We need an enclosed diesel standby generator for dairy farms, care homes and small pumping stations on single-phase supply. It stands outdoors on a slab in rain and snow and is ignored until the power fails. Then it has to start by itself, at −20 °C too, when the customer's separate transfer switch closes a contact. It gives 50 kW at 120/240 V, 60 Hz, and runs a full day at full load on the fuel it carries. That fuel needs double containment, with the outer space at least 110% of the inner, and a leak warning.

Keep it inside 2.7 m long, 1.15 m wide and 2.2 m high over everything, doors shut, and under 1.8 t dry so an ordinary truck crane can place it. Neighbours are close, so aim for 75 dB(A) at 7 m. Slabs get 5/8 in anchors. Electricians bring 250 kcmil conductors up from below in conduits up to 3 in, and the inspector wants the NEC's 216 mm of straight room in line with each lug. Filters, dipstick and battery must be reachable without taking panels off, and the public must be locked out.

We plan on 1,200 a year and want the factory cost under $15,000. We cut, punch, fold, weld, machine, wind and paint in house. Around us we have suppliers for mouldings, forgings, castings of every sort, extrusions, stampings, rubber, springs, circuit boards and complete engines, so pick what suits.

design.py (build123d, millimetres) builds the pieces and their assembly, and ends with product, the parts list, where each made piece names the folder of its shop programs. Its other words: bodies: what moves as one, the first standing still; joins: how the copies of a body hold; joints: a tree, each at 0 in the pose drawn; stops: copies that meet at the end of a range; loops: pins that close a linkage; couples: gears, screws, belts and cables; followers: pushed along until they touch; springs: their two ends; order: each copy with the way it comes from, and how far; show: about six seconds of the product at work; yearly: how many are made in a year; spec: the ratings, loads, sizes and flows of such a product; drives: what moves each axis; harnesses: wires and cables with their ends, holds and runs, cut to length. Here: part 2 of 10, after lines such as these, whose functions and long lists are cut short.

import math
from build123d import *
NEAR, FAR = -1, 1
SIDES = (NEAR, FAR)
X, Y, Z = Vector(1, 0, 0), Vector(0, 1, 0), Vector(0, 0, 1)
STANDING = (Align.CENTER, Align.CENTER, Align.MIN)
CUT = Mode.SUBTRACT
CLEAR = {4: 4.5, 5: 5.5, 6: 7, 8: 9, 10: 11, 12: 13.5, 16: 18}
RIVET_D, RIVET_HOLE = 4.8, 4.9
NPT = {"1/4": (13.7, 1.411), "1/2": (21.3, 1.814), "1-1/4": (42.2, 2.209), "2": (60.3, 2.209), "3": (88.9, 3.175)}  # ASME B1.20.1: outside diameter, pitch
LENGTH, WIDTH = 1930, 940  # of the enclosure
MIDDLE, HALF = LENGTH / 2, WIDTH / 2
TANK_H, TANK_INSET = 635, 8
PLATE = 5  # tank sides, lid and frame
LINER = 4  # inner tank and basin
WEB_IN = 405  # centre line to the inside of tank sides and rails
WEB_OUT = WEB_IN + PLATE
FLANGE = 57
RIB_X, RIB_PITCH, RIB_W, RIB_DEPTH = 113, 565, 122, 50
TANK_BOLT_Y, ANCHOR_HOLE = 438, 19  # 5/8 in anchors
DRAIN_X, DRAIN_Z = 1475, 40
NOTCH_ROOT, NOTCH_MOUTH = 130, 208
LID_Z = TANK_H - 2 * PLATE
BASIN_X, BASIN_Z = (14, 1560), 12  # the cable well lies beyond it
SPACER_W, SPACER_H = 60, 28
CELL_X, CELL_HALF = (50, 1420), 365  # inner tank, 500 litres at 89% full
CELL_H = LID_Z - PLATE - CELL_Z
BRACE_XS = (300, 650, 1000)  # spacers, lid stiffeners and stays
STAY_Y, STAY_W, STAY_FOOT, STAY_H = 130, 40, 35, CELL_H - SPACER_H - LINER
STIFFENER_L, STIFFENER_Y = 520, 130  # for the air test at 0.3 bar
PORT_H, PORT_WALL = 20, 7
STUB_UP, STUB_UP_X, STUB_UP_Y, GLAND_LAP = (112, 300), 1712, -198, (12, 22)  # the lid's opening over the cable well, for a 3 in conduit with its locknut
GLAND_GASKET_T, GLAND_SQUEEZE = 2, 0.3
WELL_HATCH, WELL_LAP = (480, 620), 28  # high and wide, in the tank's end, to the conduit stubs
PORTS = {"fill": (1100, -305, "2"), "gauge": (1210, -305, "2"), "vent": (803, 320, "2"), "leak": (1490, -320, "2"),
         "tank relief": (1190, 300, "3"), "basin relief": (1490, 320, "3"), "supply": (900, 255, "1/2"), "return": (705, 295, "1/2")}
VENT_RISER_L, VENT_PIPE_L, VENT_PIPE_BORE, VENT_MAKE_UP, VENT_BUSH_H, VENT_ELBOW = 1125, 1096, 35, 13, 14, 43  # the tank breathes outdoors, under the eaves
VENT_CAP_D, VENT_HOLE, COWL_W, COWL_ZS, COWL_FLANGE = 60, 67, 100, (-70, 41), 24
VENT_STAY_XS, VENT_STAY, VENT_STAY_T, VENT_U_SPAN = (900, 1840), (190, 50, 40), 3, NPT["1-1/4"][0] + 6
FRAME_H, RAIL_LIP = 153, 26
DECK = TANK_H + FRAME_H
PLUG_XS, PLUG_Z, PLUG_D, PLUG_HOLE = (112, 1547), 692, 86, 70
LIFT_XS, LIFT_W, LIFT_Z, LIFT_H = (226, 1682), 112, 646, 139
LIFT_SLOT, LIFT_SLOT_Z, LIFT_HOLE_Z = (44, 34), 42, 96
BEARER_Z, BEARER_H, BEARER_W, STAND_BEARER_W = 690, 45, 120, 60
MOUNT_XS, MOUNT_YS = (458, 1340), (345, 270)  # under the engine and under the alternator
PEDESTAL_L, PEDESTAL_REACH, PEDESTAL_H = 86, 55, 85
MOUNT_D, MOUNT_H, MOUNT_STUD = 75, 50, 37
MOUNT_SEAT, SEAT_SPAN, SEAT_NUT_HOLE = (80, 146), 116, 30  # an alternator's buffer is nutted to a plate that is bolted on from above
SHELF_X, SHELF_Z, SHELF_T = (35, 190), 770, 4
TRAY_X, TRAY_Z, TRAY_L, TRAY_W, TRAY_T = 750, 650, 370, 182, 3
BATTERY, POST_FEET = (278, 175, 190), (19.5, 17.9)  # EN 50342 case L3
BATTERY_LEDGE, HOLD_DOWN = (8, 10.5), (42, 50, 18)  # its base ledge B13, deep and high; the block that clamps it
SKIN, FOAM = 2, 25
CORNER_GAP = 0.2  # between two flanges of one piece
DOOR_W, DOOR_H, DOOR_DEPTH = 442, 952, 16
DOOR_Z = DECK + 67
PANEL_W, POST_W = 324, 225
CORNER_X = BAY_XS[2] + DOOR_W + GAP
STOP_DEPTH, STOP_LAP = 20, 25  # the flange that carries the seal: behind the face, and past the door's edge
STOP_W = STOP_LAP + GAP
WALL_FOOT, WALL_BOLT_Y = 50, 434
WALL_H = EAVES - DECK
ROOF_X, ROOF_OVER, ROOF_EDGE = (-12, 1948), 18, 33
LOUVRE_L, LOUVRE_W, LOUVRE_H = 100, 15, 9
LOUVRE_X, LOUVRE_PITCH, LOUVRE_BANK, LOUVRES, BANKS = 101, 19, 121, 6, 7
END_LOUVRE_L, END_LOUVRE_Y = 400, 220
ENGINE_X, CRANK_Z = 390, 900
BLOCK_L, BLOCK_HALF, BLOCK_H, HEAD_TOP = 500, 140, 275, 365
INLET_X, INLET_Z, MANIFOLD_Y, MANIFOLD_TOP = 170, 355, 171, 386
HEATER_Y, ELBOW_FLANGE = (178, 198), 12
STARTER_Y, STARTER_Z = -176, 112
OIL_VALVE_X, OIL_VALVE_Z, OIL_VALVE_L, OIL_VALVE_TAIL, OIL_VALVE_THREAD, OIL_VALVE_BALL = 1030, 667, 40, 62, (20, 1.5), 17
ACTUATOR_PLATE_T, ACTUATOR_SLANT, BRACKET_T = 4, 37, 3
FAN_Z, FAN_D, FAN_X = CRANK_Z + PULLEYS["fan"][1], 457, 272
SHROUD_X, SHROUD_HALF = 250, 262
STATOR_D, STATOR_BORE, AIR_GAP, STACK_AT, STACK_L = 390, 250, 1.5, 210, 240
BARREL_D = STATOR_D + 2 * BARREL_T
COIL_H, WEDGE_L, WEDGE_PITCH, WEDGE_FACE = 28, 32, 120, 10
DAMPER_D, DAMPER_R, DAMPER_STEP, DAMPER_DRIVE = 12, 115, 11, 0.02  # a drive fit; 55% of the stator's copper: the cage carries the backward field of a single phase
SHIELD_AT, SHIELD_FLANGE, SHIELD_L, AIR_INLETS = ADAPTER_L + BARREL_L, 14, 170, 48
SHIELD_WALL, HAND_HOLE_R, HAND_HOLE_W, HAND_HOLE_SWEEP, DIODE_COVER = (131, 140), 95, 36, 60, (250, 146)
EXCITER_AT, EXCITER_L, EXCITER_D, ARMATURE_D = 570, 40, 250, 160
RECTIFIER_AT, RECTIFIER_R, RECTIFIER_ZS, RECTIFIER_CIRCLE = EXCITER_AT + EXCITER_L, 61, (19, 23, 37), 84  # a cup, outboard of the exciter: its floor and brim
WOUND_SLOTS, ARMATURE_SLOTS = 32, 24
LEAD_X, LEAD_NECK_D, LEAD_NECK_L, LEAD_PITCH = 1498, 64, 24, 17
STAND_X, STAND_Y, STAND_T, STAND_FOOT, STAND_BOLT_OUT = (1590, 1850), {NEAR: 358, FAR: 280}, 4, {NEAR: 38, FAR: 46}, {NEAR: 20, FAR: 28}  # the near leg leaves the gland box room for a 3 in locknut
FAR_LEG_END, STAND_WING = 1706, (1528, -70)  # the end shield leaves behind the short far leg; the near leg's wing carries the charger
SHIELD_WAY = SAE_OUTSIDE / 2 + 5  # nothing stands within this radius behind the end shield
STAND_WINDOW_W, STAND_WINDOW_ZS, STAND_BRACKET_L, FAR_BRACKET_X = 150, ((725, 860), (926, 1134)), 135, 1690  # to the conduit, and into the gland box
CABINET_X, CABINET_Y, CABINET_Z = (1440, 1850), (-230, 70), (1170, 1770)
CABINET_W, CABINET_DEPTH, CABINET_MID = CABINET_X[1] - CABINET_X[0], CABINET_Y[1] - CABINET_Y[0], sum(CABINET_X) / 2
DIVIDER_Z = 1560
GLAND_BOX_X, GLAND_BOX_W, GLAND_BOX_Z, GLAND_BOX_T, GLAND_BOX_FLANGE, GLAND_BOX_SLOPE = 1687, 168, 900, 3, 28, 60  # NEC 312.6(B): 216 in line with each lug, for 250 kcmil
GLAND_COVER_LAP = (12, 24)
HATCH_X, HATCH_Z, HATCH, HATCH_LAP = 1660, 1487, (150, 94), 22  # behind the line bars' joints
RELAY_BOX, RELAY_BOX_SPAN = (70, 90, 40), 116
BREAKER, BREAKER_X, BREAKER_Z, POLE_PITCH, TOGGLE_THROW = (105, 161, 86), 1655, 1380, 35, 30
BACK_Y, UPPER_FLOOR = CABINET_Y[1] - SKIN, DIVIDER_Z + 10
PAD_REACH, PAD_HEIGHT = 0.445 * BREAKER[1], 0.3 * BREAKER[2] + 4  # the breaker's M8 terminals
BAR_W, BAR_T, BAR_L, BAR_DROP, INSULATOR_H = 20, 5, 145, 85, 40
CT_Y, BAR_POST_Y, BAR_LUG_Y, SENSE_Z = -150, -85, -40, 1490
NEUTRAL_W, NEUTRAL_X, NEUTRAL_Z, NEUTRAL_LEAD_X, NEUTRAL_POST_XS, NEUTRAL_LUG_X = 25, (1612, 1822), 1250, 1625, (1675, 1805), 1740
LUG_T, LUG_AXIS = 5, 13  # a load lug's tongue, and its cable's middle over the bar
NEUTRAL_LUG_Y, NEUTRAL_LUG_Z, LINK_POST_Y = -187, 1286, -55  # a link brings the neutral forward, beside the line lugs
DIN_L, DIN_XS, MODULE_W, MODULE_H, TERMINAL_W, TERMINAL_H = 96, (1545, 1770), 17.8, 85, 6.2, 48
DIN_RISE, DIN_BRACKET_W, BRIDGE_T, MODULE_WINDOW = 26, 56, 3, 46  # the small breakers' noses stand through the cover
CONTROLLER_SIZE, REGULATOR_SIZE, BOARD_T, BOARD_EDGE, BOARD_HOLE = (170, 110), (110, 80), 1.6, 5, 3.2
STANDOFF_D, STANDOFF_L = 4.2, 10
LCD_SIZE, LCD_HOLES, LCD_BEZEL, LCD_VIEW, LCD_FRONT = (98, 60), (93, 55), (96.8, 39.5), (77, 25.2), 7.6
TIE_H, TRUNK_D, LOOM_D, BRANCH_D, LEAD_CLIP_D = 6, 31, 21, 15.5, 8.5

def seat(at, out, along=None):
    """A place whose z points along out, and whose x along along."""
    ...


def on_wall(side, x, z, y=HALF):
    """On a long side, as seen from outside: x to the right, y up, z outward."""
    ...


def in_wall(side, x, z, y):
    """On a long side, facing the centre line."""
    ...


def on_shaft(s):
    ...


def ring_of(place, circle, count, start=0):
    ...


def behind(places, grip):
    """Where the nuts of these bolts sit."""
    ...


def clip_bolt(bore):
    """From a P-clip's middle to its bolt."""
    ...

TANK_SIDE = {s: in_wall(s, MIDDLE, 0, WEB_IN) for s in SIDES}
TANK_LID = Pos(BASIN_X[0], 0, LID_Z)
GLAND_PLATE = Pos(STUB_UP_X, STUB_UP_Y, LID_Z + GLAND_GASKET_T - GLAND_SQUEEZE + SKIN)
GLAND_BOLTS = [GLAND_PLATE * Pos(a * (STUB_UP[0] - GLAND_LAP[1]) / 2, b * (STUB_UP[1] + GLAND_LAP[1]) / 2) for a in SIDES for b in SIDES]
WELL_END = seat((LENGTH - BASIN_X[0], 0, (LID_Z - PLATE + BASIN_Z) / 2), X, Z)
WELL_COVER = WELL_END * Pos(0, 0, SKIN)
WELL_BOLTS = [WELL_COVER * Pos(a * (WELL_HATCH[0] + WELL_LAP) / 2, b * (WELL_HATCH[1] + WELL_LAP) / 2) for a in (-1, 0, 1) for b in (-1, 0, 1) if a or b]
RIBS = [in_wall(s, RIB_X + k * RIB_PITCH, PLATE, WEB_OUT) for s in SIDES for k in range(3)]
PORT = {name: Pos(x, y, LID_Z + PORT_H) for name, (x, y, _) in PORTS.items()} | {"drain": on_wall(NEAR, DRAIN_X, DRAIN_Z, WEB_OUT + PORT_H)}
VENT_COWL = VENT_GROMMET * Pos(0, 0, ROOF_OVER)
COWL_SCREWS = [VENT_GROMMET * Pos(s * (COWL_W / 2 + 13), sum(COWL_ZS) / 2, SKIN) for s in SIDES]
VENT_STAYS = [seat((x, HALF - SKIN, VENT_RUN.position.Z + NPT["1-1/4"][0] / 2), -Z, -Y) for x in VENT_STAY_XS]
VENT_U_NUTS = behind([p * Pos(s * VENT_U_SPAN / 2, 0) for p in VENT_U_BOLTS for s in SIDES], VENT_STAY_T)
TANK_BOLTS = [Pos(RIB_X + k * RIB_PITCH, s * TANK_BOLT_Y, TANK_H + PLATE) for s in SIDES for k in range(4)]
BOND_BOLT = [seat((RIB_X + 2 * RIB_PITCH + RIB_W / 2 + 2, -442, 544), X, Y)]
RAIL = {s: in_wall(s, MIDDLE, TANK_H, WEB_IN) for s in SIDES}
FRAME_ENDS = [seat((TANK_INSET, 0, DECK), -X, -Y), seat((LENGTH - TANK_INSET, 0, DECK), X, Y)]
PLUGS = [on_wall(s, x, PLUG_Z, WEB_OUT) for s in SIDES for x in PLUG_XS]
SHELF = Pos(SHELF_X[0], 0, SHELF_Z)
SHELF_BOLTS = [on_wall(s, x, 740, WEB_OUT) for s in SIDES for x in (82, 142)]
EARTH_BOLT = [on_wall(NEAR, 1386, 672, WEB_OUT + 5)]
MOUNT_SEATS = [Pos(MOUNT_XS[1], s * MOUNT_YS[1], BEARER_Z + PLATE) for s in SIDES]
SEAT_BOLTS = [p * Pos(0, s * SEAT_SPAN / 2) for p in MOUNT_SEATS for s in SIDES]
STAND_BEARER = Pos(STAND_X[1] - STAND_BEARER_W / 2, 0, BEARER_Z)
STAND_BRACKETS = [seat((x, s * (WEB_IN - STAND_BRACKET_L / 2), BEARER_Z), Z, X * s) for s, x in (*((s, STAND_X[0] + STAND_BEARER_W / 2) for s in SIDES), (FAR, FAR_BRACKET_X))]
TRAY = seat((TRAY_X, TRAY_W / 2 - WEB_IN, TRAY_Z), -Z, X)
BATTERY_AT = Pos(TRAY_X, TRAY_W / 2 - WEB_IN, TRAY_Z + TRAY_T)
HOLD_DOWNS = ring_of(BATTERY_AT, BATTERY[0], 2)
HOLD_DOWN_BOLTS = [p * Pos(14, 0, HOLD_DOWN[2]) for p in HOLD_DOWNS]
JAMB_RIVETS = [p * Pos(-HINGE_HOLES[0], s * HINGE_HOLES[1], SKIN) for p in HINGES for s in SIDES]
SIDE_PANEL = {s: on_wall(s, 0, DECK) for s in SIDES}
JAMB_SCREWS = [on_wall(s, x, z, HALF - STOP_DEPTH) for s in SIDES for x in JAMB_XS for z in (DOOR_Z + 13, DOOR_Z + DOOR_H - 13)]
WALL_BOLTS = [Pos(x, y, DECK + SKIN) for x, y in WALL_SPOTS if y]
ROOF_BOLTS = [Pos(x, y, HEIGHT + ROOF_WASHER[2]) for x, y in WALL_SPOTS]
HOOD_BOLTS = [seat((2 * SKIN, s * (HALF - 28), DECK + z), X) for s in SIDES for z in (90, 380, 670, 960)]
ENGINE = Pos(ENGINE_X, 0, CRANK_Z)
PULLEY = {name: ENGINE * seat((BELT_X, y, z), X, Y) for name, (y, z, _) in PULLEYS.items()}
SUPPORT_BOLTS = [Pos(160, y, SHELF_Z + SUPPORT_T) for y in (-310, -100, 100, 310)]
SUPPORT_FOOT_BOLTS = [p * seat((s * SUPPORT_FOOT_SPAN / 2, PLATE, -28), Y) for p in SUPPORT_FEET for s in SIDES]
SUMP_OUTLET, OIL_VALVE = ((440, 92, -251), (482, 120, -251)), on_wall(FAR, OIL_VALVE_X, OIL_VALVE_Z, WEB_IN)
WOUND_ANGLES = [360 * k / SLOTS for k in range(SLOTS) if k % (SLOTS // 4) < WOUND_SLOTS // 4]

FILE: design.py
STATOR_LINERS, ARMATURE_LINERS = [on_shaft(STACK_AT) * Rot(0, 0, a) for a in WOUND_ANGLES], ring_of(on_shaft(EXCITER_AT), 0, ARMATURE_SLOTS)
COIL_WEDGES = [p for s in SIDES for p in ring_of(on_shaft(STACK_AT + (STACK_L + s * WEDGE_PITCH) / 2), 0, 4)]
DAMPER_SPOTS = [Rot(0, 0, 90 * pole + DAMPER_STEP * k) * Pos(DAMPER_R, 0) for pole in range(4) for k in range(-2, 3)]
RECTIFIER_SCREWS = behind(ring_of(on_shaft(EXCITER_AT), RECTIFIER_CIRCLE, 2, 60), 0)
RECTIFIER_POSTS = ring_of(on_shaft(RECTIFIER_AT + RECTIFIER_ZS[1] + 6), RECTIFIER_CIRCLE, 6, 30)[:5]  # phase, plus, phase, minus, phase
RECTIFIER_PORTS = ring_of(on_shaft(RECTIFIER_AT + RECTIFIER_ZS[1]), RECTIFIER_CIRCLE, 6, 120)[:2]
DIODE_COVER_AT = on_shaft(SHIELD_AT + SHIELD_WALL[1] + SKIN)
DIODE_COVER_BOLTS = ring_of(DIODE_COVER_AT, 2 * HAND_HOLE_R, 3, 90)
LEAD_NECK = Pos(LEAD_X, 0, CRANK_Z + BARREL_D / 2 - 4.5)
LEAD_GROMMET = Pos(LEAD_X, 0, CABINET_Z[0] + SKIN)

STAND = Pos(0, 0, CABINET_Z[0])
STAND_BOLTS = [Pos(p.position.X, s * (STAND_Y[s] + STAND_BOLT_OUT[s]), BEARER_Z + STAND_T) for p, s in zip((STAND_BEARER, *STAND_BRACKETS), (NEAR, NEAR, FAR, FAR))]
CABINET = seat((CABINET_MID, CABINET_Y[1], CABINET_Z[0]), Y, -X)
CABINET_FLOOR = seat((CABINET_MID, sum(CABINET_Y) / 2, CABINET_Z[0]), -Z, X)
CABINET_DECK, CABINET_TOP = (Pos(CABINET_MID, sum(CABINET_Y) / 2, z) for z in (UPPER_FLOOR, CABINET_Z[1]))
CABINET_BOLTS = [Pos(x, y, CABINET_Z[0] + SKIN) for x, y in ((1570, -190), (1620, 35), (1810, -190), (1810, 35))]
BREAKER_COVER = on_wall(NEAR, CABINET_MID, CABINET_Z[0], SKIN - CABINET_Y[0])
CONTROL_PANEL = on_wall(NEAR, CABINET_MID, DIVIDER_Z, SKIN - CABINET_Y[0])
HATCH_COVER = on_wall(FAR, HATCH_X, HATCH_Z, CABINET_Y[1] + SKIN)
RELAYS = seat((CABINET_X[0], -55, 1420), -X, -Y)
RELAY_STUDS = [RELAYS * Pos(x, y, RELAY_BOX[2]) for x, y in ((20, 25), (20, -15), (-20, 0))]  # feed, starter, heater
RELAY_TABS = [RELAYS * seat((x, -RELAY_BOX[1] / 2, 28), -Y, X) for x in (26, 13, -26)]  # starter relay's coil, earth, heater relay's coil
COVER_SCREWS = [*(BREAKER_COVER * Pos(s * (CABINET_W / 2 - 15), y) for s in SIDES for y in (45, 345, 430, 555)),
                *(HATCH_COVER * Pos(a * (HATCH[0] + HATCH_LAP + 2) / 2, b * (HATCH[1] - HATCH_LAP) / 2) for a in SIDES for b in SIDES)]
RELAY_SCREWS = [RELAYS * Pos(0, s * RELAY_BOX_SPAN / 2, SKIN) for s in SIDES]
COVER_NUTS = behind(COVER_SCREWS + RELAY_SCREWS, 2 * SKIN)
GLAND_BOX = seat((GLAND_BOX_X, 0, 0), X, Y)
SLOPE_FOOT = (-SHIELD_WAY, CRANK_Z + SHIELD_WAY * math.tan(math.radians(45 - GLAND_BOX_SLOPE / 2)))  # y and z; the box's back is tangent to the end shield's way
SLOPE_TOP = (SLOPE_FOOT[0] + (CABINET_Z[0] - STAND_T - SLOPE_FOOT[1]) / math.tan(math.radians(GLAND_BOX_SLOPE)), CABINET_Z[0] - STAND_T)
GLAND_BOX_LINE = [(STAND_T - STAND_Y[NEAR], GLAND_BOX_Z), (-SHIELD_WAY, GLAND_BOX_Z), SLOPE_FOOT, SLOPE_TOP]
GLAND_COVER = on_wall(NEAR, GLAND_BOX_X, sum(STAND_WINDOW_ZS[1]) / 2, STAND_Y[NEAR] + SKIN)
GLAND_WINDOW = (STAND_WINDOW_W, STAND_WINDOW_ZS[1][1] - STAND_WINDOW_ZS[1][0])
GLAND_COVER_SCREWS = [GLAND_COVER * Pos(a * 65, b * (GLAND_WINDOW[1] + GLAND_COVER_LAP[1]) / 2) for a in SIDES for b in SIDES]
GLAND_BOX_BOLTS = [seat((GLAND_BOX_X + a * 65, y, z), out) for a in SIDES
                   for y, z, out in ((GLAND_BOX_LINE[0][0] + GLAND_BOX_T, GLAND_BOX_Z - 17, Y), (SLOPE_TOP[0] + 17, SLOPE_TOP[1] - GLAND_BOX_T, -Z))]
BREAKER_AT = on_wall(NEAR, BREAKER_X, BREAKER_Z, -CABINET_Y[0] - BREAKER[2] - 1)
BREAKER_SCREWS = [BREAKER_AT * Pos(a * POLE_PITCH / 2, b * 55, 60) for a in SIDES for b in SIDES]
STOP_BUTTON = CONTROL_PANEL * Pos(130, 140)
KEY_SWITCH = CONTROL_PANEL * Pos(130, 55)
DISPLAY = CONTROL_PANEL * Pos(-40, 130)
KEYPAD = CONTROL_PANEL * Pos(-40, 45)
ALARM = CONTROL_PANEL * Pos(-145, 130)
CHARGER = on_wall(NEAR, STAND_WING[0] + 13, 960, STAND_Y[NEAR]) * Rot(0, 0, -90)
CHARGER_BOLTS = [CHARGER * Pos(s * 92, 0, 3) for s in SIDES]


def on_back(x, z, lift=0):
    """On the cabinet's back wall, facing its front."""
    return on_wall(NEAR, x, z, lift - BACK_Y)


def on_barrel(x, angle, along=X):
    """On the alternator, angle over the top from the far side."""
    return Pos(x, 0, CRANK_Z) * Rot(angle, 0, 0) * seat((0, BARREL_D / 2, 0), Y, along)


def board_holes(size, columns):
    w, h = (v - 2 * BOARD_EDGE for v in size)
    return [(w * (k / (columns - 1) - 0.5), s * h / 2) for k in range(columns) for s in SIDES]


def in_row(rail, start, *widths):
    return [rail * Pos(start + sum(widths[:k]) + w / 2, 0, 2) for k, w in enumerate(widths)]


LINE_BARS = [Pos(BREAKER_X + s * POLE_PITCH, BREAKER_AT.position.Y - PAD_HEIGHT, UPPER_FLOOR - SKIN - INSULATOR_H) for s in SIDES]
TRANSFORMERS = [seat((p.position.X, CT_Y, p.position.Z - BAR_T / 2), Y, X) for p in LINE_BARS]
TRANSFORMER_SCREWS = [Pos(p.position.X + s * 20, CT_Y + 15, UPPER_FLOOR) for p in LINE_BARS for s in SIDES]
NEUTRAL_BAR = on_back(NEUTRAL_X[0], NEUTRAL_Z, INSULATOR_H + BAR_T)
NEUTRAL_LINK = seat((NEUTRAL_LUG_X, NEUTRAL_BAR.position.Y, CABINET_Z[0] + SKIN + INSULATOR_H), -Z, X)
INSULATORS = [*(seat((p.position.X, BAR_POST_Y, UPPER_FLOOR - SKIN), -Z) for p in LINE_BARS), *(on_back(x, NEUTRAL_Z) for x in NEUTRAL_POST_XS), Pos(NEUTRAL_LUG_X, LINK_POST_Y, CABINET_Z[0] + SKIN)]
INSULATOR_BOLTS = behind(INSULATORS, SKIN)
LOAD_LUGS = [p * Pos(0, 0, LUG_T) * Rot(0, 0, -90) for p in (*(BREAKER_AT * Pos(s * POLE_PITCH, -PAD_REACH, PAD_HEIGHT) for s in SIDES), on_wall(NEAR, NEUTRAL_LUG_X, NEUTRAL_LUG_Z, -NEUTRAL_LUG_Y))]
BAR_SCREWS = [p * Pos(0, 0, INSULATOR_H + BAR_T) for p in INSULATORS] + [BREAKER_AT * Pos(s * POLE_PITCH, PAD_REACH, PAD_HEIGHT + BAR_T) for s in SIDES] + LOAD_LUGS[:2]
LEAD_BOLTS = [seat((p.position.X, BAR_LUG_Y, p.position.Z - BAR_T), -Z) for p in LINE_BARS] + [NEUTRAL_BAR * Pos(NEUTRAL_LEAD_X - NEUTRAL_X[0], 0), LOAD_LUGS[2], NEUTRAL_BAR * Pos(NEUTRAL_LUG_X - NEUTRAL_X[0], 0, BAR_T)]
LEAD_NUTS = behind(LEAD_BOLTS[:3], BAR_T) + behind(LEAD_BOLTS[3:], LUG_T + BAR_T)
SENSE_SCREWS = [on_wall(NEAR, p.position.X, SENSE_Z, BAR_T - p.position.Y) for p in LINE_BARS]
EARTH_STUD = behind([on_back(NEUTRAL_POST_XS[1], NEUTRAL_Z + 130)], SKIN)
DIN_RAILS = [BREAKER_AT * Pos(x - BREAKER_X, 0, DIN_RISE) for x in DIN_XS]
DIN_SCREWS = [p * Pos(s * 25, 0, 1) for p in DIN_RAILS for s in SIDES]
SITE_ROW = in_row(DIN_RAILS[0], -36, TERMINAL_W, MODULE_W, MODULE_W, *[TERMINAL_W] * 5)  # stop, charger, heater, two neutrals, two earths, stop
SENSE_ROW = in_row(DIN_RAILS[1], -45, *[TERMINAL_W] * 5, *[MODULE_W] * 3, TERMINAL_W)  # stop, outside stop button, two-wire start, regulator, two poles for the meter, stop
SITE_BREAKERS, SENSE_BREAKERS, EARTH_TERMINALS = SITE_ROW[1:3], SENSE_ROW[5:8], SITE_ROW[5:7]
TERMINALS, END_STOPS = SITE_ROW[3:5] + SENSE_ROW[3:5] + SENSE_ROW[1:3], [row[k] for row in (SITE_ROW, SENSE_ROW) for k in (0, -1)]
CONTROLLER, REGULATOR = (on_back(x, z, STANDOFF_L - SKIN) for x, z in ((1610, 1690), (1785, 1670)))
CONTROLLER_HOLES, REGULATOR_HOLES = board_holes(CONTROLLER_SIZE, 3), board_holes(REGULATOR_SIZE, 2)
BOARD_SCREWS = [board * Pos(*spot, BOARD_T) for board, spots in ((CONTROLLER, CONTROLLER_HOLES), (REGULATOR, REGULATOR_HOLES)) for spot in spots]
LCD = DISPLAY * Pos(0, 0, -STANDOFF_L)
LCD_SOCKET = seat((-6, 17, -12.7), -Z, X)
LCD_SCREWS = behind([LCD * Pos(a * LCD_HOLES[0] / 2, b * LCD_HOLES[1] / 2) for a in SIDES for b in SIDES], BOARD_T)
STANDOFFS = [p * Pos(0, 0, -BOARD_T - STANDOFF_L) for p in BOARD_SCREWS + LCD_SCREWS]
GROMMETS = {"engine": seat((CABINET_X[0], 40, 1705), -X), "starting": seat((CABINET_X[0], -30, 1600), -X), "signals": Pos(1745, -135, UPPER_FLOOR),
            "regulator": Pos(1790, 5, UPPER_FLOOR), "cords": Pos(1505, -186, CABINET_Z[0] + SKIN)}

POST_CLAMPS = [BATTERY_AT * Pos(s * (BATTERY[0] / 2 - 28), 32 - BATTERY[1] / 2, BATTERY[2]) * Rot(0, 0, 90) for s in (1, -1)]  # plus, minus
PINCH_BOLTS = [p * seat((-23, 7, 9), Y) for p in POST_CLAMPS]
STARTER_STUD = ENGINE * seat((BLOCK_L - 115, STARTER_Y - 13, STARTER_Z + 69), -X)
STARTER_TAB = ENGINE * seat((BLOCK_L - 80, STARTER_Y - 26, STARTER_Z + 65), -Y, X)
CABLE_NUTS = [p * Pos(33, 0, 12) for p in POST_CLAMPS] + [STARTER_STUD]
FUSED_TAPS = [POST_CLAMPS[0] * Pos(22, y, 20) for y in (-26, -52)]  # controls, relay box
CHARGING_STUD = PULLEY["charging"] * Pos(0, 30, 142)
HEATER_STUDS = [ENGINE * seat((INLET_X + 42, sum(HEATER_Y) / 2 + 1, INLET_Z + s * 14), X) for s in SIDES]  # feed, earth
STUD_NUTS = [*FUSED_TAPS, CHARGING_STUD, *HEATER_STUDS, *RELAY_STUDS]
BLOCK_BOLTS = [on_wall(s, x, CRANK_Z - drop, BLOCK_HALF) for s, x, drop in ((FAR, 542, 38), (NEAR, 680, 15), (NEAR, 770, 15))]  # for the frame's bond, the battery and the loom
FRAME_BOND = in_wall(FAR, 640, 680, WEB_IN)
LOOM_CLIPS = [ENGINE * seat((x, 131, MANIFOLD_TOP + ACTUATOR_PLATE_T), Z, Y) for x in (292, 81)] + [ENGINE * seat((402, 159, 226), Y, X * 4 - Z)]
TRUNK_CLIP, BRANCH_CLIP = ENGINE * seat((314, 200, 90), Z, X * 3 + Y * 2), ENGINE * seat((352, 124, 210), Y, Z * 4 - X)
LEAD_CLIPS = [ENGINE * seat((x, -105, 185), -Y, Z) for x in (342, 250, 150)]
CLIP_BOLTS = [*(p * clip_bolt(LOOM_D) for p in LOOM_CLIPS), BRANCH_CLIP * clip_bolt(BRANCH_D), TRUNK_CLIP * clip_bolt(TRUNK_D), *(p * clip_bolt(LEAD_CLIP_D) for p in LEAD_CLIPS)]

# Where cable ties go, by the piece that carries them; the bundle runs along each place's x
TIES = {
    "Rail far-1": {f"far rail {k}": in_wall(FAR, x, 735, WEB_IN) for k, x in enumerate(range(1290, 750, -125), 1)},
    "Rail near-1": {f"near rail {k}": in_wall(NEAR, x, 735, WEB_IN) for k, x in enumerate((1410, 1275), 1)},
    "Stator barrel-1": {"far barrel": on_barrel(1440, 0, Z), "near barrel 1": on_barrel(1340, 172), "near barrel 2": on_barrel(1245, 172), "near barrel down": on_barrel(1470, 180, Z),
                        **{f"top barrel {k}": on_barrel(x, 120) for k, x in enumerate((1400, 1310, 1220), 1)}},
    "Cabinet stand-1": {"stand": seat((1685, STAND_Y[FAR], 1080), Y, Z)},
    "Fan shroud-1": {f"shroud {k}": seat((228, y, FAN_Z + SHROUD_HALF), Z, Y) for k, y in enumerate((0, 130), 1)},
    "Cabinet shell-1": {**{f"far wall {k}": seat((CABINET_X[0], 40, z), -X, Z) for k, z in enumerate((1530, 1385, 1240), 1)},
                        "near wall 1": seat((CABINET_X[0], -150, 1450), -X, Z), "near wall 2": seat((CABINET_X[0], -205, 1210), -X, Z),
                        "field 1": on_back(1540, 1325) * Rot(0, 0, 90), "field 2": on_back(1610, 1415), "field 3": on_back(1700, 1415), "field 4": on_back(1790, 1500) * Rot(0, 0, 90),
                        **{f"{name} {k}": seat((CABINET_X[0] + SKIN, y, z), X, Z) for name, y in (("T1", -20), ("T4", 15)) for k, z in enumerate((1305, 1395), 1)},
                        "neutral": on_back(1655, 1345) * Rot(0, 0, 90), "neck": seat((CABINET_X[0] + SKIN, -70, 1260), X, Z),
                        "cords": seat((CABINET_X[0] + SKIN, -186, 1240), X, Z), "sense": seat((CABINET_X[1] - SKIN, -185, 1400), -X, Z),
                        "volts": on_back(1715, 1670) * Rot(0, 0, 90)},
    "Breaker bridge-1": {"bridge": BREAKER_AT * Pos(70, 62), **{f"behind bridge {k}": BREAKER_AT * seat((x, -35, -BRIDGE_T), -Z, X) for k, x in enumerate((-110, 40), 1)}},
    "Cabinet deck-1": {"signals": seat((1690, -50, UPPER_FLOOR), Z, Y), "panel": seat((1615, -40, UPPER_FLOOR), Z, Y),
                       "transformer": seat((1690, -195, UPPER_FLOOR - SKIN), -Z, X)},
    "Control panel-1": {"switches": CONTROL_PANEL * seat((55, 97, -SKIN), -Z, X), "under display": CONTROL_PANEL * seat((-60, 70, -SKIN), -Z, Y)}}
TIE_MOUNTS = {name: place for places in TIES.values() for name, place in places.items()}
CAST_EYES = {name: ENGINE * Rot(angle, 0, 0) * seat((528, 212, 0), Y, X) for name, angle in (("near housing", 174), ("top housing", 120))}


# ---------------------------------------------------------------- features

def rect(x0, x1, y0, y1):
    """An outline whose edges 0 to 3 are bottom, right, top and left."""
    return [(x0, y0), (x1, y0), (x1, y1), (x0, y1)]


def centred(w, h):
    return rect(-w / 2, w / 2, -h / 2, h / 2)


def profile(corners):
    """A face from corners (x, y), or (x, y, radius) where one is rounded."""
    points, runs = [Vector(c[0], c[1]) for c in corners], []
    for k, (p, c) in enumerate(zip(points, corners)):
        if len(c) < 3:
            runs.append([p])
            continue
        a, b = (points[k - 1] - p).normalized(), (points[(k + 1) % len(points)] - p).normalized()
        half = math.radians(a.get_angle(b)) / 2
        runs.append([p + a * (c[2] / math.tan(half)), p + (a + b).normalized() * (c[2] / math.sin(half) - c[2]), p + b * (c[2] / math.tan(half))])
    edges = []
    for run, after in zip(runs, runs[1:] + runs[:1]):
        if len(run) > 1:
            edges.append(Edge.make_three_point_arc(*run))
        if (after[0] - run[-1]).length > 1e-6:
            edges.append(Edge.make_line(run[-1], after[0]))
    return Face(Wire(edges))


def pad(plane, corners, depth, mode=Mode.ADD):
    extrude(plane * profile(corners), depth, dir=plane.z_dir, mode=mode)


def turned(corners, mode=Mode.ADD):
    """A section of (radius, z) revolved about z."""
    revolve(Plane.XZ * profile(corners), Axis.Z, mode=mode)


def block(xs, ys, zs, r=0, mode=Mode.ADD):
    """A box between limits, all its edges rounded by r."""
    box = Solid.make_box(*(abs(b - a) for a, b in (xs, ys, zs)), Plane((min(xs), min(ys), min(zs))))
    add(box.fillet(r, box.edges()) if r else box, mode=mode)


def boss(spots, way, d, length, mode=Mode.ADD):
    with Locations(*[seat(p, way) for p in spots]):
        Cylinder(d / 2, length, align=STANDING, mode=mode)


def hexagon(spots, way, flats, length, mode=Mode.ADD):
    with BuildSketch(*[Plane(origin=p, z_dir=way) for p in spots]) as heads:
        RegularPolygon(flats / 2, 6, major_radius=False)
    extrude(heads.sketch, length, mode=mode)


def sleeve(d, bore, z0, z1):
    turned(rect(bore / 2, d / 2, z0, z1))


def holes(place, fasteners, d, depth=12):
    """Holes in the piece that stands at place, under the fasteners' heads."""
    with Locations(*[place.inverse() * p * Pos(0, 0, -depth) for p in fasteners]):
        Cylinder(d / 2, depth, align=STANDING, mode=CUT)


def pipe(path, d, bore, r):
    with BuildLine() as line:
        FilletPolyline(*path, radius=r) if len(path) > 2 else Line(*path)
    with BuildSketch(Plane(origin=path[0], z_dir=Vector(path[1]) - Vector(path[0]))) as section:
        Circle(d / 2)
        if bore:
            Circle(bore / 2, mode=CUT)
    sweep(section.sketch, line.wire())


def coil(d, wire, turns, z0, z1):
    path = Edge.make_helix((z1 - z0) / turns, z1 - z0, (d - wire) / 2, (0, 0, z0))
    sweep(Face(Wire.make_circle(wire / 2, Plane(path @ 0, z_dir=path % 0))), path, is_frenet=True)


def gear(plane, centre, teeth, phase, module, width):
    """Spur teeth, 20 degrees, with 0.15 of backlash in the pair."""
    r, pressure, runs = module * teeth / 2, math.radians(20), []

    def flank(tooth, side, radius):
        rolled = math.acos(min(r * math.cos(pressure) / radius, 1))
        half = (math.pi * module - 0.15) / (4 * r) + math.tan(pressure) - pressure - math.tan(rolled) + rolled
        return Vector(centre) + X.rotate(Axis.Z, phase + 360 * tooth / teeth + side * math.degrees(half)) * radius

    for k in range(teeth):
        up, down, following = ([flank(tooth, side, radius) for radius in (r - 1.25 * module, r, r + module)] for tooth, side in ((k, -1), (k, 1), (k + 1, -1)))
        runs += [Edge.make_three_point_arc(*up), Edge.make_line(up[2], down[2]), Edge.make_three_point_arc(*down[::-1]), Edge.make_line(down[0], following[0])]
    extrude(plane * Face(Wire(runs)), width, dir=plane.z_dir)


def banjo(middle, way):
    """A pipe's eye with its hollow bolt."""
    boss([Vector(middle) - way * 6], way, 20, 12)
    hexagon([Vector(middle) + way * 6], way, 16, 7)


def folded(line, t, radius=None):
    """The section of sheet that lies to the left of line, bent to an inner radius of one thickness unless another is given."""
    points, r = [Vector(p) for p in line], radius or t
    ways = [(b - a).normalized() for a, b in zip(points, points[1:])]
    face, back = [], []
    for p, a, b in zip(points, ways[:1] + ways, ways + ways[-1:]):
        q, turn = p + Z.cross(a + b) * (t / (1 + a.dot(b))), a.cross(b).Z
        radii = ((), ()) if abs(turn) < 1e-9 else ((r + t,), (r,)) if turn > 0 else ((r,), (r + t,))
        face.append((p.X, p.Y, *radii[0]))
        back.append((q.X, q.Y, *radii[1]))
    return face + back[::-1]


def sheet(outline, t, folds, closed=False):
    """Sheet with its outer face on z = 0 and flanges toward -z. folds gives, for an edge of the outline, the corners of its flange as (outward, down).
    Where two flanges meet, the corner is relieved; closed: those of a single leg run on until they all but touch."""
    points = [Vector(p) for p in outline]
    count = len(points)
    ways = [(b - a).normalized() for a, b in zip(points, points[1:] + points[:1])]
    setback = [2 * t * math.tan(math.atan2(folds[k][0][1], folds[k][0][0]) / 2) if k in folds else 0 for k in range(count)]
    flat = [p + (ways[k] * setback[k - 1] - ways[k - 1] * setback[k]) / ways[k - 1].cross(ways[k]).Z for k, p in enumerate(points)]
    corners = [[p - ways[k - 1] * (t / 2), p + ways[k] * (t / 2)] if setback[k] and setback[k - 1] else [p] for k, p in enumerate(flat)]
    pad(Plane.XY.offset(-t), [(p.X, p.Y) for corner in corners for p in corner], t)
    for k, legs in folds.items():
        out, start, following = ways[k].cross(Z), corners[k][-1], (k + 1) % count
        root, length = start + out * setback[k], (corners[following][0] - start).length
        pad(Plane(root, out, ways[k]), folded([(-setback[k] - t, 0), (0, 0), *legs], t), length)
        if closed and len(legs) == 1:
            a, b = ((t / 2 + t * math.tan(math.radians(ways[j - 1].get_angle(ways[j])) / 2) - CORNER_GAP) * (len(corners[j]) > 1) for j in (k, following))
            pad(Plane(root - ways[k] * a, out, ways[k]), rect(-t, 0, 2 * t, legs[0][1]), a + length + b)


def lips(depth, *edges):
    return {k: [(0, depth)] for k in edges}


def pierced(blank, outlines, t):
    """A flat screen under z = 0."""
    extrude(Face(blank.outer_wire(), [Wire.make_polygon(o) for o in outlines]), t, dir=-Z)


def channel(width, length, depth, t):
    with BuildPart() as part:
        sheet(centred(width, length), t, lips(depth, 1, 3))
    return part.part


def slab(outline, t):
    with BuildPart() as part:
        pad(Plane.XY.offset(-t), outline, t)
    return part.part


def tube(d, bore, length):
    with BuildPart() as part:
        sleeve(d, bore, 0, length)
    return part.part


def bent(path, d, bore, r=0):
    """A pipe or hose with its origin at the start of path."""
    with BuildPart() as part:
        pipe([Vector(p) - Vector(path[0]) for p in path], d, bore, r)
    return part.part


# ---------------------------------------------------------------- base tank

def tank_side(side):
    reach = MIDDLE - TANK_INSET
    with BuildPart() as part:
        sheet(rect(-reach, reach, 0, TANK_H), PLATE, lips(FLANGE, 0, 2))
        holes(TANK_SIDE[side], TANK_BOLTS, CLEAR[16])
        holes(TANK_SIDE[side], [Pos(0, 0, -TANK_H) * p for p in TANK_BOLTS], ANCHOR_HOLE)
        if side == NEAR:  # the basin's drain, and room for a pan under it
            holes(TANK_SIDE[side], [PORT["drain"]], 18, PORT_H + PLATE)
            notch = [(-NOTCH_ROOT / 2, -2 * PLATE), (NOTCH_ROOT / 2, -2 * PLATE), (NOTCH_MOUTH / 2, -FLANGE), (-NOTCH_MOUTH / 2, -FLANGE)]
            pad(Plane((MIDDLE - DRAIN_X, PLATE, 0), X, -Y), notch, PLATE, CUT)
    return part.part


def make_tank_side_near():
    return tank_side(NEAR)


def make_tank_side_far():
    return tank_side(FAR)


def make_tank_rib(earthed=False):
    height = TANK_H - 2 * PLATE
    with BuildPart() as part:
        sheet(rect(-RIB_W / 2, RIB_W / 2, 0, height), PLATE, lips(RIB_DEPTH, 1, 3))
        with Locations((0, 0), (0, height)):  # coped to clear the side's bends
            Box(RIB_W, 12, 4 * PLATE, mode=CUT)
        if earthed:
            holes(RIBS[2], BOND_BOLT, 8)
    return part.part


def make_tank_earth_rib():
    return make_tank_rib(earthed=True)


def make_tank_gusset():
    height, cope = TANK_H - 2 * PLATE, 8
    with BuildPart() as part:
        pad(Plane.XY.offset(-PLATE / 2), [(cope, 0), (RIB_DEPTH, 0), (RIB_DEPTH, height), (cope, height), (0, height - cope), (0, cope)], PLATE)
    return part.part


def make_basin():  # floor and both ends of the outer tank
    return channel(BASIN_X[1] - BASIN_X[0], 2 * WEB_IN, LID_Z - PLATE - BASIN_Z, LINER)


def make_well_end():  # the cable well's end wall
    with BuildPart() as part:
        add(channel(LID_Z - PLATE - BASIN_Z, 2 * WEB_IN, 40, LINER))
        pad(Plane.XY.offset(-LINER), [(*c, 25) for c in centred(*WELL_HATCH)], LINER, CUT)
        holes(WELL_END, WELL_BOLTS, 6)
    return part.part


def make_well_cover():
    with BuildPart() as part:
        pad(Plane.XY.offset(-SKIN), [(*c, 8) for c in centred(*(v + 2 * WELL_LAP for v in WELL_HATCH))], SKIN)
        holes(WELL_COVER, WELL_BOLTS, CLEAR[6])
    return part.part

def make_tank_lid():
    with BuildPart() as part:
        sheet(rect(0, LENGTH - 2 * BASIN_X[0], -WEB_IN, WEB_IN), PLATE, {})
        pad(Plane((STUB_UP_X - BASIN_X[0], STUB_UP_Y, -PLATE)), [(*c, 10) for c in centred(*STUB_UP)], PLATE, CUT)
        holes(TANK_LID, GLAND_BOLTS, 6)
        for name, (_, _, size) in PORTS.items():
            holes(TANK_LID, [PORT[name]], math.ceil(NPT[size][0]) + 1, PORT_H + PLATE)
    return part.part


def gland_outline():
    return [(*c, 5) for c in centred(*(v + 2 * lap for v, lap in zip(STUB_UP, GLAND_LAP)))]


def make_gland_plate():  # the installer punches it for his conduits
    with BuildPart() as part:
        pad(Plane.XY.offset(-SKIN), gland_outline(), SKIN)
        holes(GLAND_PLATE, GLAND_BOLTS, CLEAR[6])
    return part.part


def make_gland_gasket():  # keeps spilt fuel out of the cable well
    with BuildPart() as part:
        pad(Plane.XY.offset(-GLAND_GASKET_T), gland_outline(), GLAND_GASKET_T)
        pad(Plane.XY.offset(-GLAND_GASKET_T), [(*c, 10) for c in centred(*STUB_UP)], GLAND_GASKET_T, CUT)
        holes(GLAND_PLATE, GLAND_BOLTS, CLEAR[6])
    return part.part


def make_inner_tank():  # floor and sides
    with BuildPart() as part:
        sheet(rect(0, CELL_X[1] - CELL_X[0], -CELL_HALF, CELL_HALF), LINER, lips(CELL_H, 0, 2))
        boss([(x - CELL_X[0], s * (STAY_Y - 22), 0) for x in BRACE_XS for s in SIDES], -Z, 12, LINER, CUT)  # the stays are plug-welded here
    return part.part


def make_inner_tank_end():
    half, height = CELL_HALF - LINER, CELL_H - LINER
    return slab([(-half, 0, LINER), (half, 0, LINER), (half, height), (-half, height)], LINER)


def make_tank_brace():  # spacer under the inner tank, and stiffener under its lid
    return channel(SPACER_W, 2 * CELL_HALF - 60, SPACER_H, LINER)


def make_tank_stay():
    return channel(STAY_H, STAY_W, STAY_FOOT, LINER)


def make_wall_stiffener():
    return channel(SPACER_W, STIFFENER_L, SPACER_H, LINER)


def coupling(size):
    """A half coupling, NPT, with its mouth on z = 0."""
    bore = NPT[size][0]
    with BuildPart() as part:
        sleeve(round(bore + 2 * PORT_WALL), bore, -PORT_H, 0)
        chamfer(part.edges().group_by(Axis.Z)[-1], 1)
    return part.part


def make_small_coupling():
    return coupling("1/2")


def make_port_coupling():
    return coupling("2")


def make_relief_coupling():
    return coupling("3")


def make_drain_plug():
    with BuildPart() as part:
        boss([(0, 0, -12)], Z, NPT["1/2"][0], 15)
        block((-7, 7), (-7, 7), (3, 14))
    return part.part


def make_fill_neck():
    r = NPT["2"][0] / 2
    with BuildPart() as part:
        turned([(26, -16), (r, -16), (r, 170), (39, 170), (39, 198, 5), (0, 200), (0, 194), (26, 194)])
        block((-34, 34), (-4, 4), (197, 212), 3)
    return part.part


def make_level_gauge():
    r = NPT["2"][0] / 2
    with BuildPart() as part:
        turned([(0, -570), (20, -570), (20, -520), (5, -520), (5, -16), (r, -16), (r, 4), (28, 4), (28, 34, 4), (0, 36)])
        hexagon([(0, 0, 4)], Z, 65, 14)
    return part.part


def make_leak_switch():
    r = NPT["2"][0] / 2
    with BuildPart() as part:
        turned([(0, -622), (14, -622), (14, -592), (4, -592), (4, -16), (r, -16), (r, 6), (8, 6), (8, 34), (0, 34)])
        hexagon([(0, 0, 6)], Z, 36, 14)
    return part.part


def make_vent_bush():
    with BuildPart() as part:
        boss([(0, 0, -16)], Z, NPT["2"][0], 19)
        hexagon([(0, 0, 3)], Z, 65, VENT_BUSH_H - 3)
        Hole(NPT["1-1/4"][0] / 2)
    return part.part


def make_vent_pipe():
    return tube(NPT["1-1/4"][0], VENT_PIPE_BORE, VENT_PIPE_L)


def make_vent_riser():
    return tube(NPT["1-1/4"][0], VENT_PIPE_BORE, VENT_RISER_L)


def make_vent_stay():  # carries the level pipe on the far header
    length, width, high = VENT_STAY
    with BuildPart() as part:
        sheet(rect(0, length, -width / 2, width / 2), VENT_STAY_T, lips(high, 3) | lips(22, 0))
        holes(VENT_STAYS[0], VENT_U_NUTS, CLEAR[6])
    return part.part


def make_vent_u_bolt():
    return u_bolt(6, VENT_U_SPAN, NPT["1-1/4"][0] / 2)


def make_vent_cowl():  # open downward only, and no deeper than the eaves
    cheek = [(0, ROOF_OVER - SKIN), (COWL_FLANGE, ROOF_OVER - SKIN)]
    with BuildPart() as part:
        sheet(rect(-COWL_W / 2, COWL_W / 2, *COWL_ZS), SKIN, {1: cheek, 3: cheek} | lips(ROOF_OVER, 2), closed=True)
        holes(VENT_COWL, COWL_SCREWS, CLEAR[6])
    return part.part


def make_vent_elbow():
    with BuildPart() as part:
        pipe([(0, 0, -VENT_ELBOW), (0, 0, 0), (VENT_ELBOW, 0, 0)], 48, VENT_PIPE_BORE, 26)
        for way in (-Z, X):
            boss([way * VENT_ELBOW], -way, 54, 14)
            boss([way * VENT_ELBOW], -way, NPT["1-1/4"][0], VENT_MAKE_UP + 3, CUT)
    return part.part


def make_tank_vent():
    with BuildPart() as part:
        turned([(0, 0), (VENT_CAP_D / 2, 0), (VENT_CAP_D / 2, VENT_MAKE_UP + 5, 2), (0, VENT_MAKE_UP + 5)])
        boss([(0, 0, 0)], Z, NPT["1-1/4"][0], VENT_MAKE_UP + 3, CUT)
        for y, reach in ((-15, 11), (-9, 17), (-3, 20), (3, 20), (9, 17), (15, 11)):
            block((-reach, reach), (y - 2.5, y + 2.5), (0, VENT_MAKE_UP + 5), mode=CUT)
    return part.part


def make_emergency_vent():
    r = NPT["3"][0] / 2
    with BuildPart() as part:
        turned([(39, -18), (r, -18), (r, 24), (58, 32), (58, 40), (62, 40), (62, 58, 5), (10, 66), (10, 74), (0, 74), (0, 40), (39, 40)])
    return part.part


def make_dip_tube():
    with BuildPart() as part:
        boss([(0, 0, -12)], Z, NPT["1/2"][0], 15)
        hexagon([(0, 0, 3)], Z, 22, 32)
        boss([(0, 0, -575)], Z, 12, 565)
        boss([(0, 0, 25)], -X, 10, 40)
        boss([(0, 0, -575)], Z, 9, 605, CUT)
        boss([(0, 0, 25)], -X, 7, 40, CUT)
    return part.part


def make_bonding_strap():
    with BuildPart() as part:
        pad(Plane.YZ.offset(-8), folded([(-100, 34), (-16, -2), (10, -2)], 2), 16)
        boss([(0, 0, 0)], -Z, 8.4, 2, CUT)
    return part.part


# ---------------------------------------------------------------- frame

def rail(side):
    top = HALF - WEB_IN
    with BuildPart() as part:
        sheet(rect(-MIDDLE, MIDDLE, 0, FRAME_H), PLATE, {0: [(0, FLANGE)], 2: [(0, top), (-RAIL_LIP, top)]})
        for s in SIDES:  # web and foot end with the tank
            block((s * MIDDLE, s * (MIDDLE - TANK_INSET)), (0, FRAME_H - RAIL_LIP), (-FLANGE, 0), mode=CUT)
        holes(RAIL[side], TANK_BOLTS, CLEAR[16])
        holes(RAIL[side], PLUGS, PLUG_HOLE)
        holes(RAIL[side], SHELF_BOLTS, CLEAR[8])
        holes(RAIL[side], WALL_BOLTS, 6)
        holes(RAIL[side], EARTH_BOLT, 10)
        holes(RAIL[side], [FRAME_BOND], 8)
        holes(RAIL[side], behind([OIL_VALVE], 0), OIL_VALVE_THREAD[0] + 1)
    return part.part


def make_rail_near():
    return rail(NEAR)


def make_rail_far():
    return rail(FAR)


def make_frame_end():
    with BuildPart() as part:
        sheet(rect(-WEB_IN, WEB_IN, -FRAME_H, 0), PLATE, lips(45, 0, 2))
        holes(FRAME_ENDS[0], WALL_BOLTS, 6)
    return part.part


def make_mount_bearer():
    with BuildPart() as part:
        add(channel(BEARER_W, 2 * WEB_IN, BEARER_H, PLATE))
        holes(Pos(MOUNT_XS[1], 0, BEARER_Z), MOUNT_SEATS, SEAT_NUT_HOLE)
        holes(Pos(MOUNT_XS[1], 0, BEARER_Z), SEAT_BOLTS, CLEAR[8])
    return part.part


def make_mount_seat():
    with BuildPart() as part:
        pad(Plane.XY.offset(-PLATE), [(*c, 8) for c in centred(*MOUNT_SEAT)], PLATE)
        Hole(CLEAR[12] / 2)
        holes(MOUNT_SEATS[0], SEAT_BOLTS, CLEAR[8])
    return part.part


def make_mount_pedestal():  # stands on the bearer and against the rail
    with BuildPart() as part:
        sheet(rect(-PEDESTAL_L / 2, PEDESTAL_L / 2, -PEDESTAL_REACH, WEB_IN - MOUNT_YS[0]), PLATE, lips(PEDESTAL_H, 0))
        Hole(CLEAR[12] / 2)
    return part.part


def make_stand_bearer():
    with BuildPart() as part:
        add(channel(STAND_BEARER_W, 2 * WEB_IN, BEARER_H, PLATE))
        holes(STAND_BEARER, STAND_BOLTS, 8)
    return part.part


def make_stand_bracket():  # stops short of the end shield's way; tapped for either leg
    with BuildPart() as part:
        add(channel(STAND_BEARER_W, STAND_BRACKET_L, BEARER_H, PLATE))
        for place in STAND_BRACKETS[:2]:
            holes(place, STAND_BOLTS, 8)
    return part.part


def make_lifting_plate():
    depth = HALF + PLATE - WEB_OUT
    with BuildPart() as part:
        sheet(rect(-LIFT_W / 2, LIFT_W / 2, 0, LIFT_H), PLATE, lips(depth, 1, 3))
        for s in SIDES:  # the cheeks stop under the rail's lip
            block((s * (LIFT_W / 2 - 2 * PLATE), s * LIFT_W / 2), (DECK - RAIL_LIP - LIFT_Z, LIFT_H), (-depth, 0), mode=CUT)
        with BuildSketch():
            with Locations((0, LIFT_SLOT_Z)):
                RectangleRounded(LIFT_SLOT[1], LIFT_SLOT[0], 12)
            with Locations((0, LIFT_HOLE_Z)):
                Circle(4.5)
        extrude(amount=-PLATE, mode=CUT)
    return part.part


def make_rail_plug():
    r, rim = PLUG_HOLE / 2, PLUG_D / 2
    with BuildPart() as part:
        turned([(0, 3), (r - 0.6, 2), (r - 0.6, -11), (r - 0.1, -11), (r + 0.3, -PLATE - 0.5), (r + 0.3, -PLATE), (r - 0.05, -PLATE), (r - 0.05, 0),
                (rim, 0), (rim - 1, 3), (rim - 5, 4.5), (rim - 8, 3.5), (0, 4.5)])
        with Locations((0, 0, -5.5)):  # spring fingers
            with PolarLocations(r, 12):
                Box(4, 9, 11, mode=CUT)
    return part.part


def make_earth_lug():
    with BuildPart() as part:
        block((-14, 52), (-13, 13), (-5, 0))
        block((22, 52), (-13, 13), (-5, 22), 2)
        boss([(22, 0, 9)], X, 13, 30, CUT)
        hexagon([(37, 0, 22)], Z, 13, 9)
        boss([(0, 0, 0)], -Z, 10.5, 5, CUT)  # lug M10
    return part.part


def make_oil_valve():  # drains the sump through the rail
    middle = (0, 0, -OIL_VALVE_L / 2)
    with BuildPart() as part:
        hexagon([(0, 0, 0)], -Z, 27, OIL_VALVE_L)
        boss([(0, 0, 0)], Z, OIL_VALVE_THREAD[0], OIL_VALVE_TAIL)
        boss([(0, 0, 0)], -Z, 10, OIL_VALVE_L + 24)
        boss([middle], Y, 13, 19)
        boss([middle], Y, 7, 19, CUT)
        boss([middle], -Z, 7, OIL_VALVE_L + 24, CUT)
        boss([middle], Z, 9, OIL_VALVE_L + OIL_VALVE_TAIL, CUT)
        with Locations(seat(middle, Y)):
            Sphere(OIL_VALVE_BALL / 2, mode=CUT)
    return part.part


def make_oil_valve_ball():  # with stem and lever, shut
    with BuildPart() as part:
        Sphere(OIL_VALVE_BALL / 2 - 0.02, rotation=(0, 0, 90))
        boss([(0, 0, 0)], Z, 6.95, 22)
        block((-7, 34), (-6, 6), (19.2, 26), 2)
        boss([(-OIL_VALVE_BALL, 0, 0)], X, 8, 2 * OIL_VALVE_BALL, CUT)
    return part.part


def make_oil_valve_nut():
    with BuildPart() as part:
        hexagon([(0, 0, 0)], Z, 27, 6)
        Hole(OIL_VALVE_THREAD[0] / 2)
    return part.part


def make_radiator_shelf():
    with BuildPart() as part:
        sheet(rect(0, SHELF_X[1] - SHELF_X[0], -WEB_IN, WEB_IN), SHELF_T, lips(42, 0, 1, 2, 3))
        holes(SHELF, SHELF_BOLTS + SUPPORT_BOLTS, 8)
        holes(SHELF, SUPPORT_FOOT_BOLTS, CLEAR[8])
    return part.part


def make_mount_plate():
    with BuildPart() as part:
        Cylinder(MOUNT_D / 2 - 0.3, 3, align=STANDING)
        boss([(0, 0, 0)], -Z, 12, MOUNT_STUD)
    return part.part


def make_mount_rubber():
    with BuildPart() as part:
        boss([(0, 0, 3)], Z, MOUNT_D, MOUNT_H - 6)
    return part.part


def make_battery_tray():
    with BuildPart() as part:
        sheet(centred(TRAY_L, TRAY_W), TRAY_T, {0: [(0, 25)], 2: [(0, 70)]})
        holes(TRAY, HOLD_DOWN_BOLTS, 6, HOLD_DOWN[2] + TRAY_T)
    return part.part


def make_battery():
    l, w, h = BATTERY
    with BuildPart() as part:
        block((-l / 2, l / 2), (-w / 2, w / 2), (0, h), 4)
        for s in SIDES:
            block((s * (l / 2 - BATTERY_LEDGE[0]), s * l / 2), (-w / 2, w / 2), (BATTERY_LEDGE[1], h - 30), mode=CUT)
        for s, foot in zip((1, -1), POST_FEET):  # battery posts + and -, taper 1 in 9
            with Locations((s * (l / 2 - 28), 32 - w / 2, h)):
                Cone(foot / 2, (foot - 17 / 9) / 2, 17, align=STANDING)
        boss([(42 * k - 105, 45, h) for k in range(6)], Z, 24, 3)
    return part.part


def make_battery_hold_down():  # grips the base, so that no metal lies near the posts
    (length, width, high), (deep, ledge) = HOLD_DOWN, BATTERY_LEDGE
    with BuildPart() as part:
        pad(Plane.XZ.offset(-width / 2), [(0, 0), (length - deep, 0), (length - deep, high, 6), (0.5 - deep, high, 2), (0.5 - deep, ledge), (0, ledge)], width)
        holes(HOLD_DOWNS[0], HOLD_DOWN_BOLTS, CLEAR[6], high)
    return part.part


# ---------------------------------------------------------------- enclosure

JAMB = [(0, STOP_DEPTH), (STOP_W, STOP_DEPTH)]
DOOR_COLUMNS = [(LOUVRE_X - DOOR_W / 2, 0, BANKS)]
END_COLUMNS = [(s * END_LOUVRE_Y, WALL_H / 2, banks) for s, banks in ((NEAR, BANKS), (FAR, BANKS - 1))]  # no air is drawn from under the tank's vent


def louvre_banks(columns):
    """The lowest louvre of each bank, for columns about these middles."""
    return [(x, y + (bank - (BANKS - 1) / 2) * LOUVRE_BANK - (LOUVRES - 1) / 2 * LOUVRE_PITCH) for x, y, banks in columns for bank in range(banks)]


def louvres(length, columns):
    """Columns of louvres in banks, open downward."""
    with BuildPart(mode=Mode.PRIVATE) as hood:
        pad(Plane.YZ.offset(-length / 2), [(-LOUVRE_W / 2, 0), (LOUVRE_W / 2, 0), (-LOUVRE_W / 2, LOUVRE_H)], length)
        pad(Plane.XZ.offset(-LOUVRE_W), [(-length / 2, 0), (length / 2, 0), (0, length / 2)], 2 * LOUVRE_W, Mode.INTERSECT)
    with Locations(*[(x, y + k * LOUVRE_PITCH) for x, y in louvre_banks(columns) for k in range(LOUVRES)]):
        add(hood.part)
        add(Pos(0, 0, -SKIN) * hood.part, mode=CUT)


def trim_stop(xs, zs):
    """Ends an upright's stop flange at sill and header."""
    for ys in ((0, DOOR_Z - DECK - 1), (DOOR_Z + DOOR_H - DECK + 1, WALL_H)):
        block(xs, ys, zs, mode=CUT)


def side_panel(side):
    with BuildPart() as part:
        sheet(rect(0, PANEL_W, 0, WALL_H), SKIN, {1: JAMB} | lips(WALL_FOOT, 0, 2, 3))
        trim_stop((PANEL_W - SKIN, PANEL_W + STOP_W), (-STOP_DEPTH - SKIN, SKIN - STOP_DEPTH))
        if side == FAR:
            mirror(about=Plane.YZ, mode=Mode.REPLACE)
        holes(SIDE_PANEL[side], WALL_BOLTS + ROOF_BOLTS + HOOD_BOLTS, CLEAR[6])
        holes(SIDE_PANEL[side], JAMB_SCREWS, CLEAR[5])
        holes(SIDE_PANEL[side], JAMB_RIVETS, RIVET_HOLE)
    return part.part


def make_side_panel_near():
    return side_panel(NEAR)


def make_side_panel_far():
    return side_panel(FAR)


def wall_rail(place, height, bolts):
    """Sill or header; its stop flange laps behind those of the uprights."""
    reach, depth = (CORNER_X - PANEL_W) / 2 - 1, STOP_DEPTH + SKIN
    with BuildPart() as part:
        sheet(rect(-reach, reach, 0, height), SKIN, {0: [(0, WALL_FOOT)], 2: [(0, depth), (STOP_W, depth)]})
        holes(place, bolts, CLEAR[6])
        holes(place, JAMB_SCREWS, CLEAR[5])
    return part.part
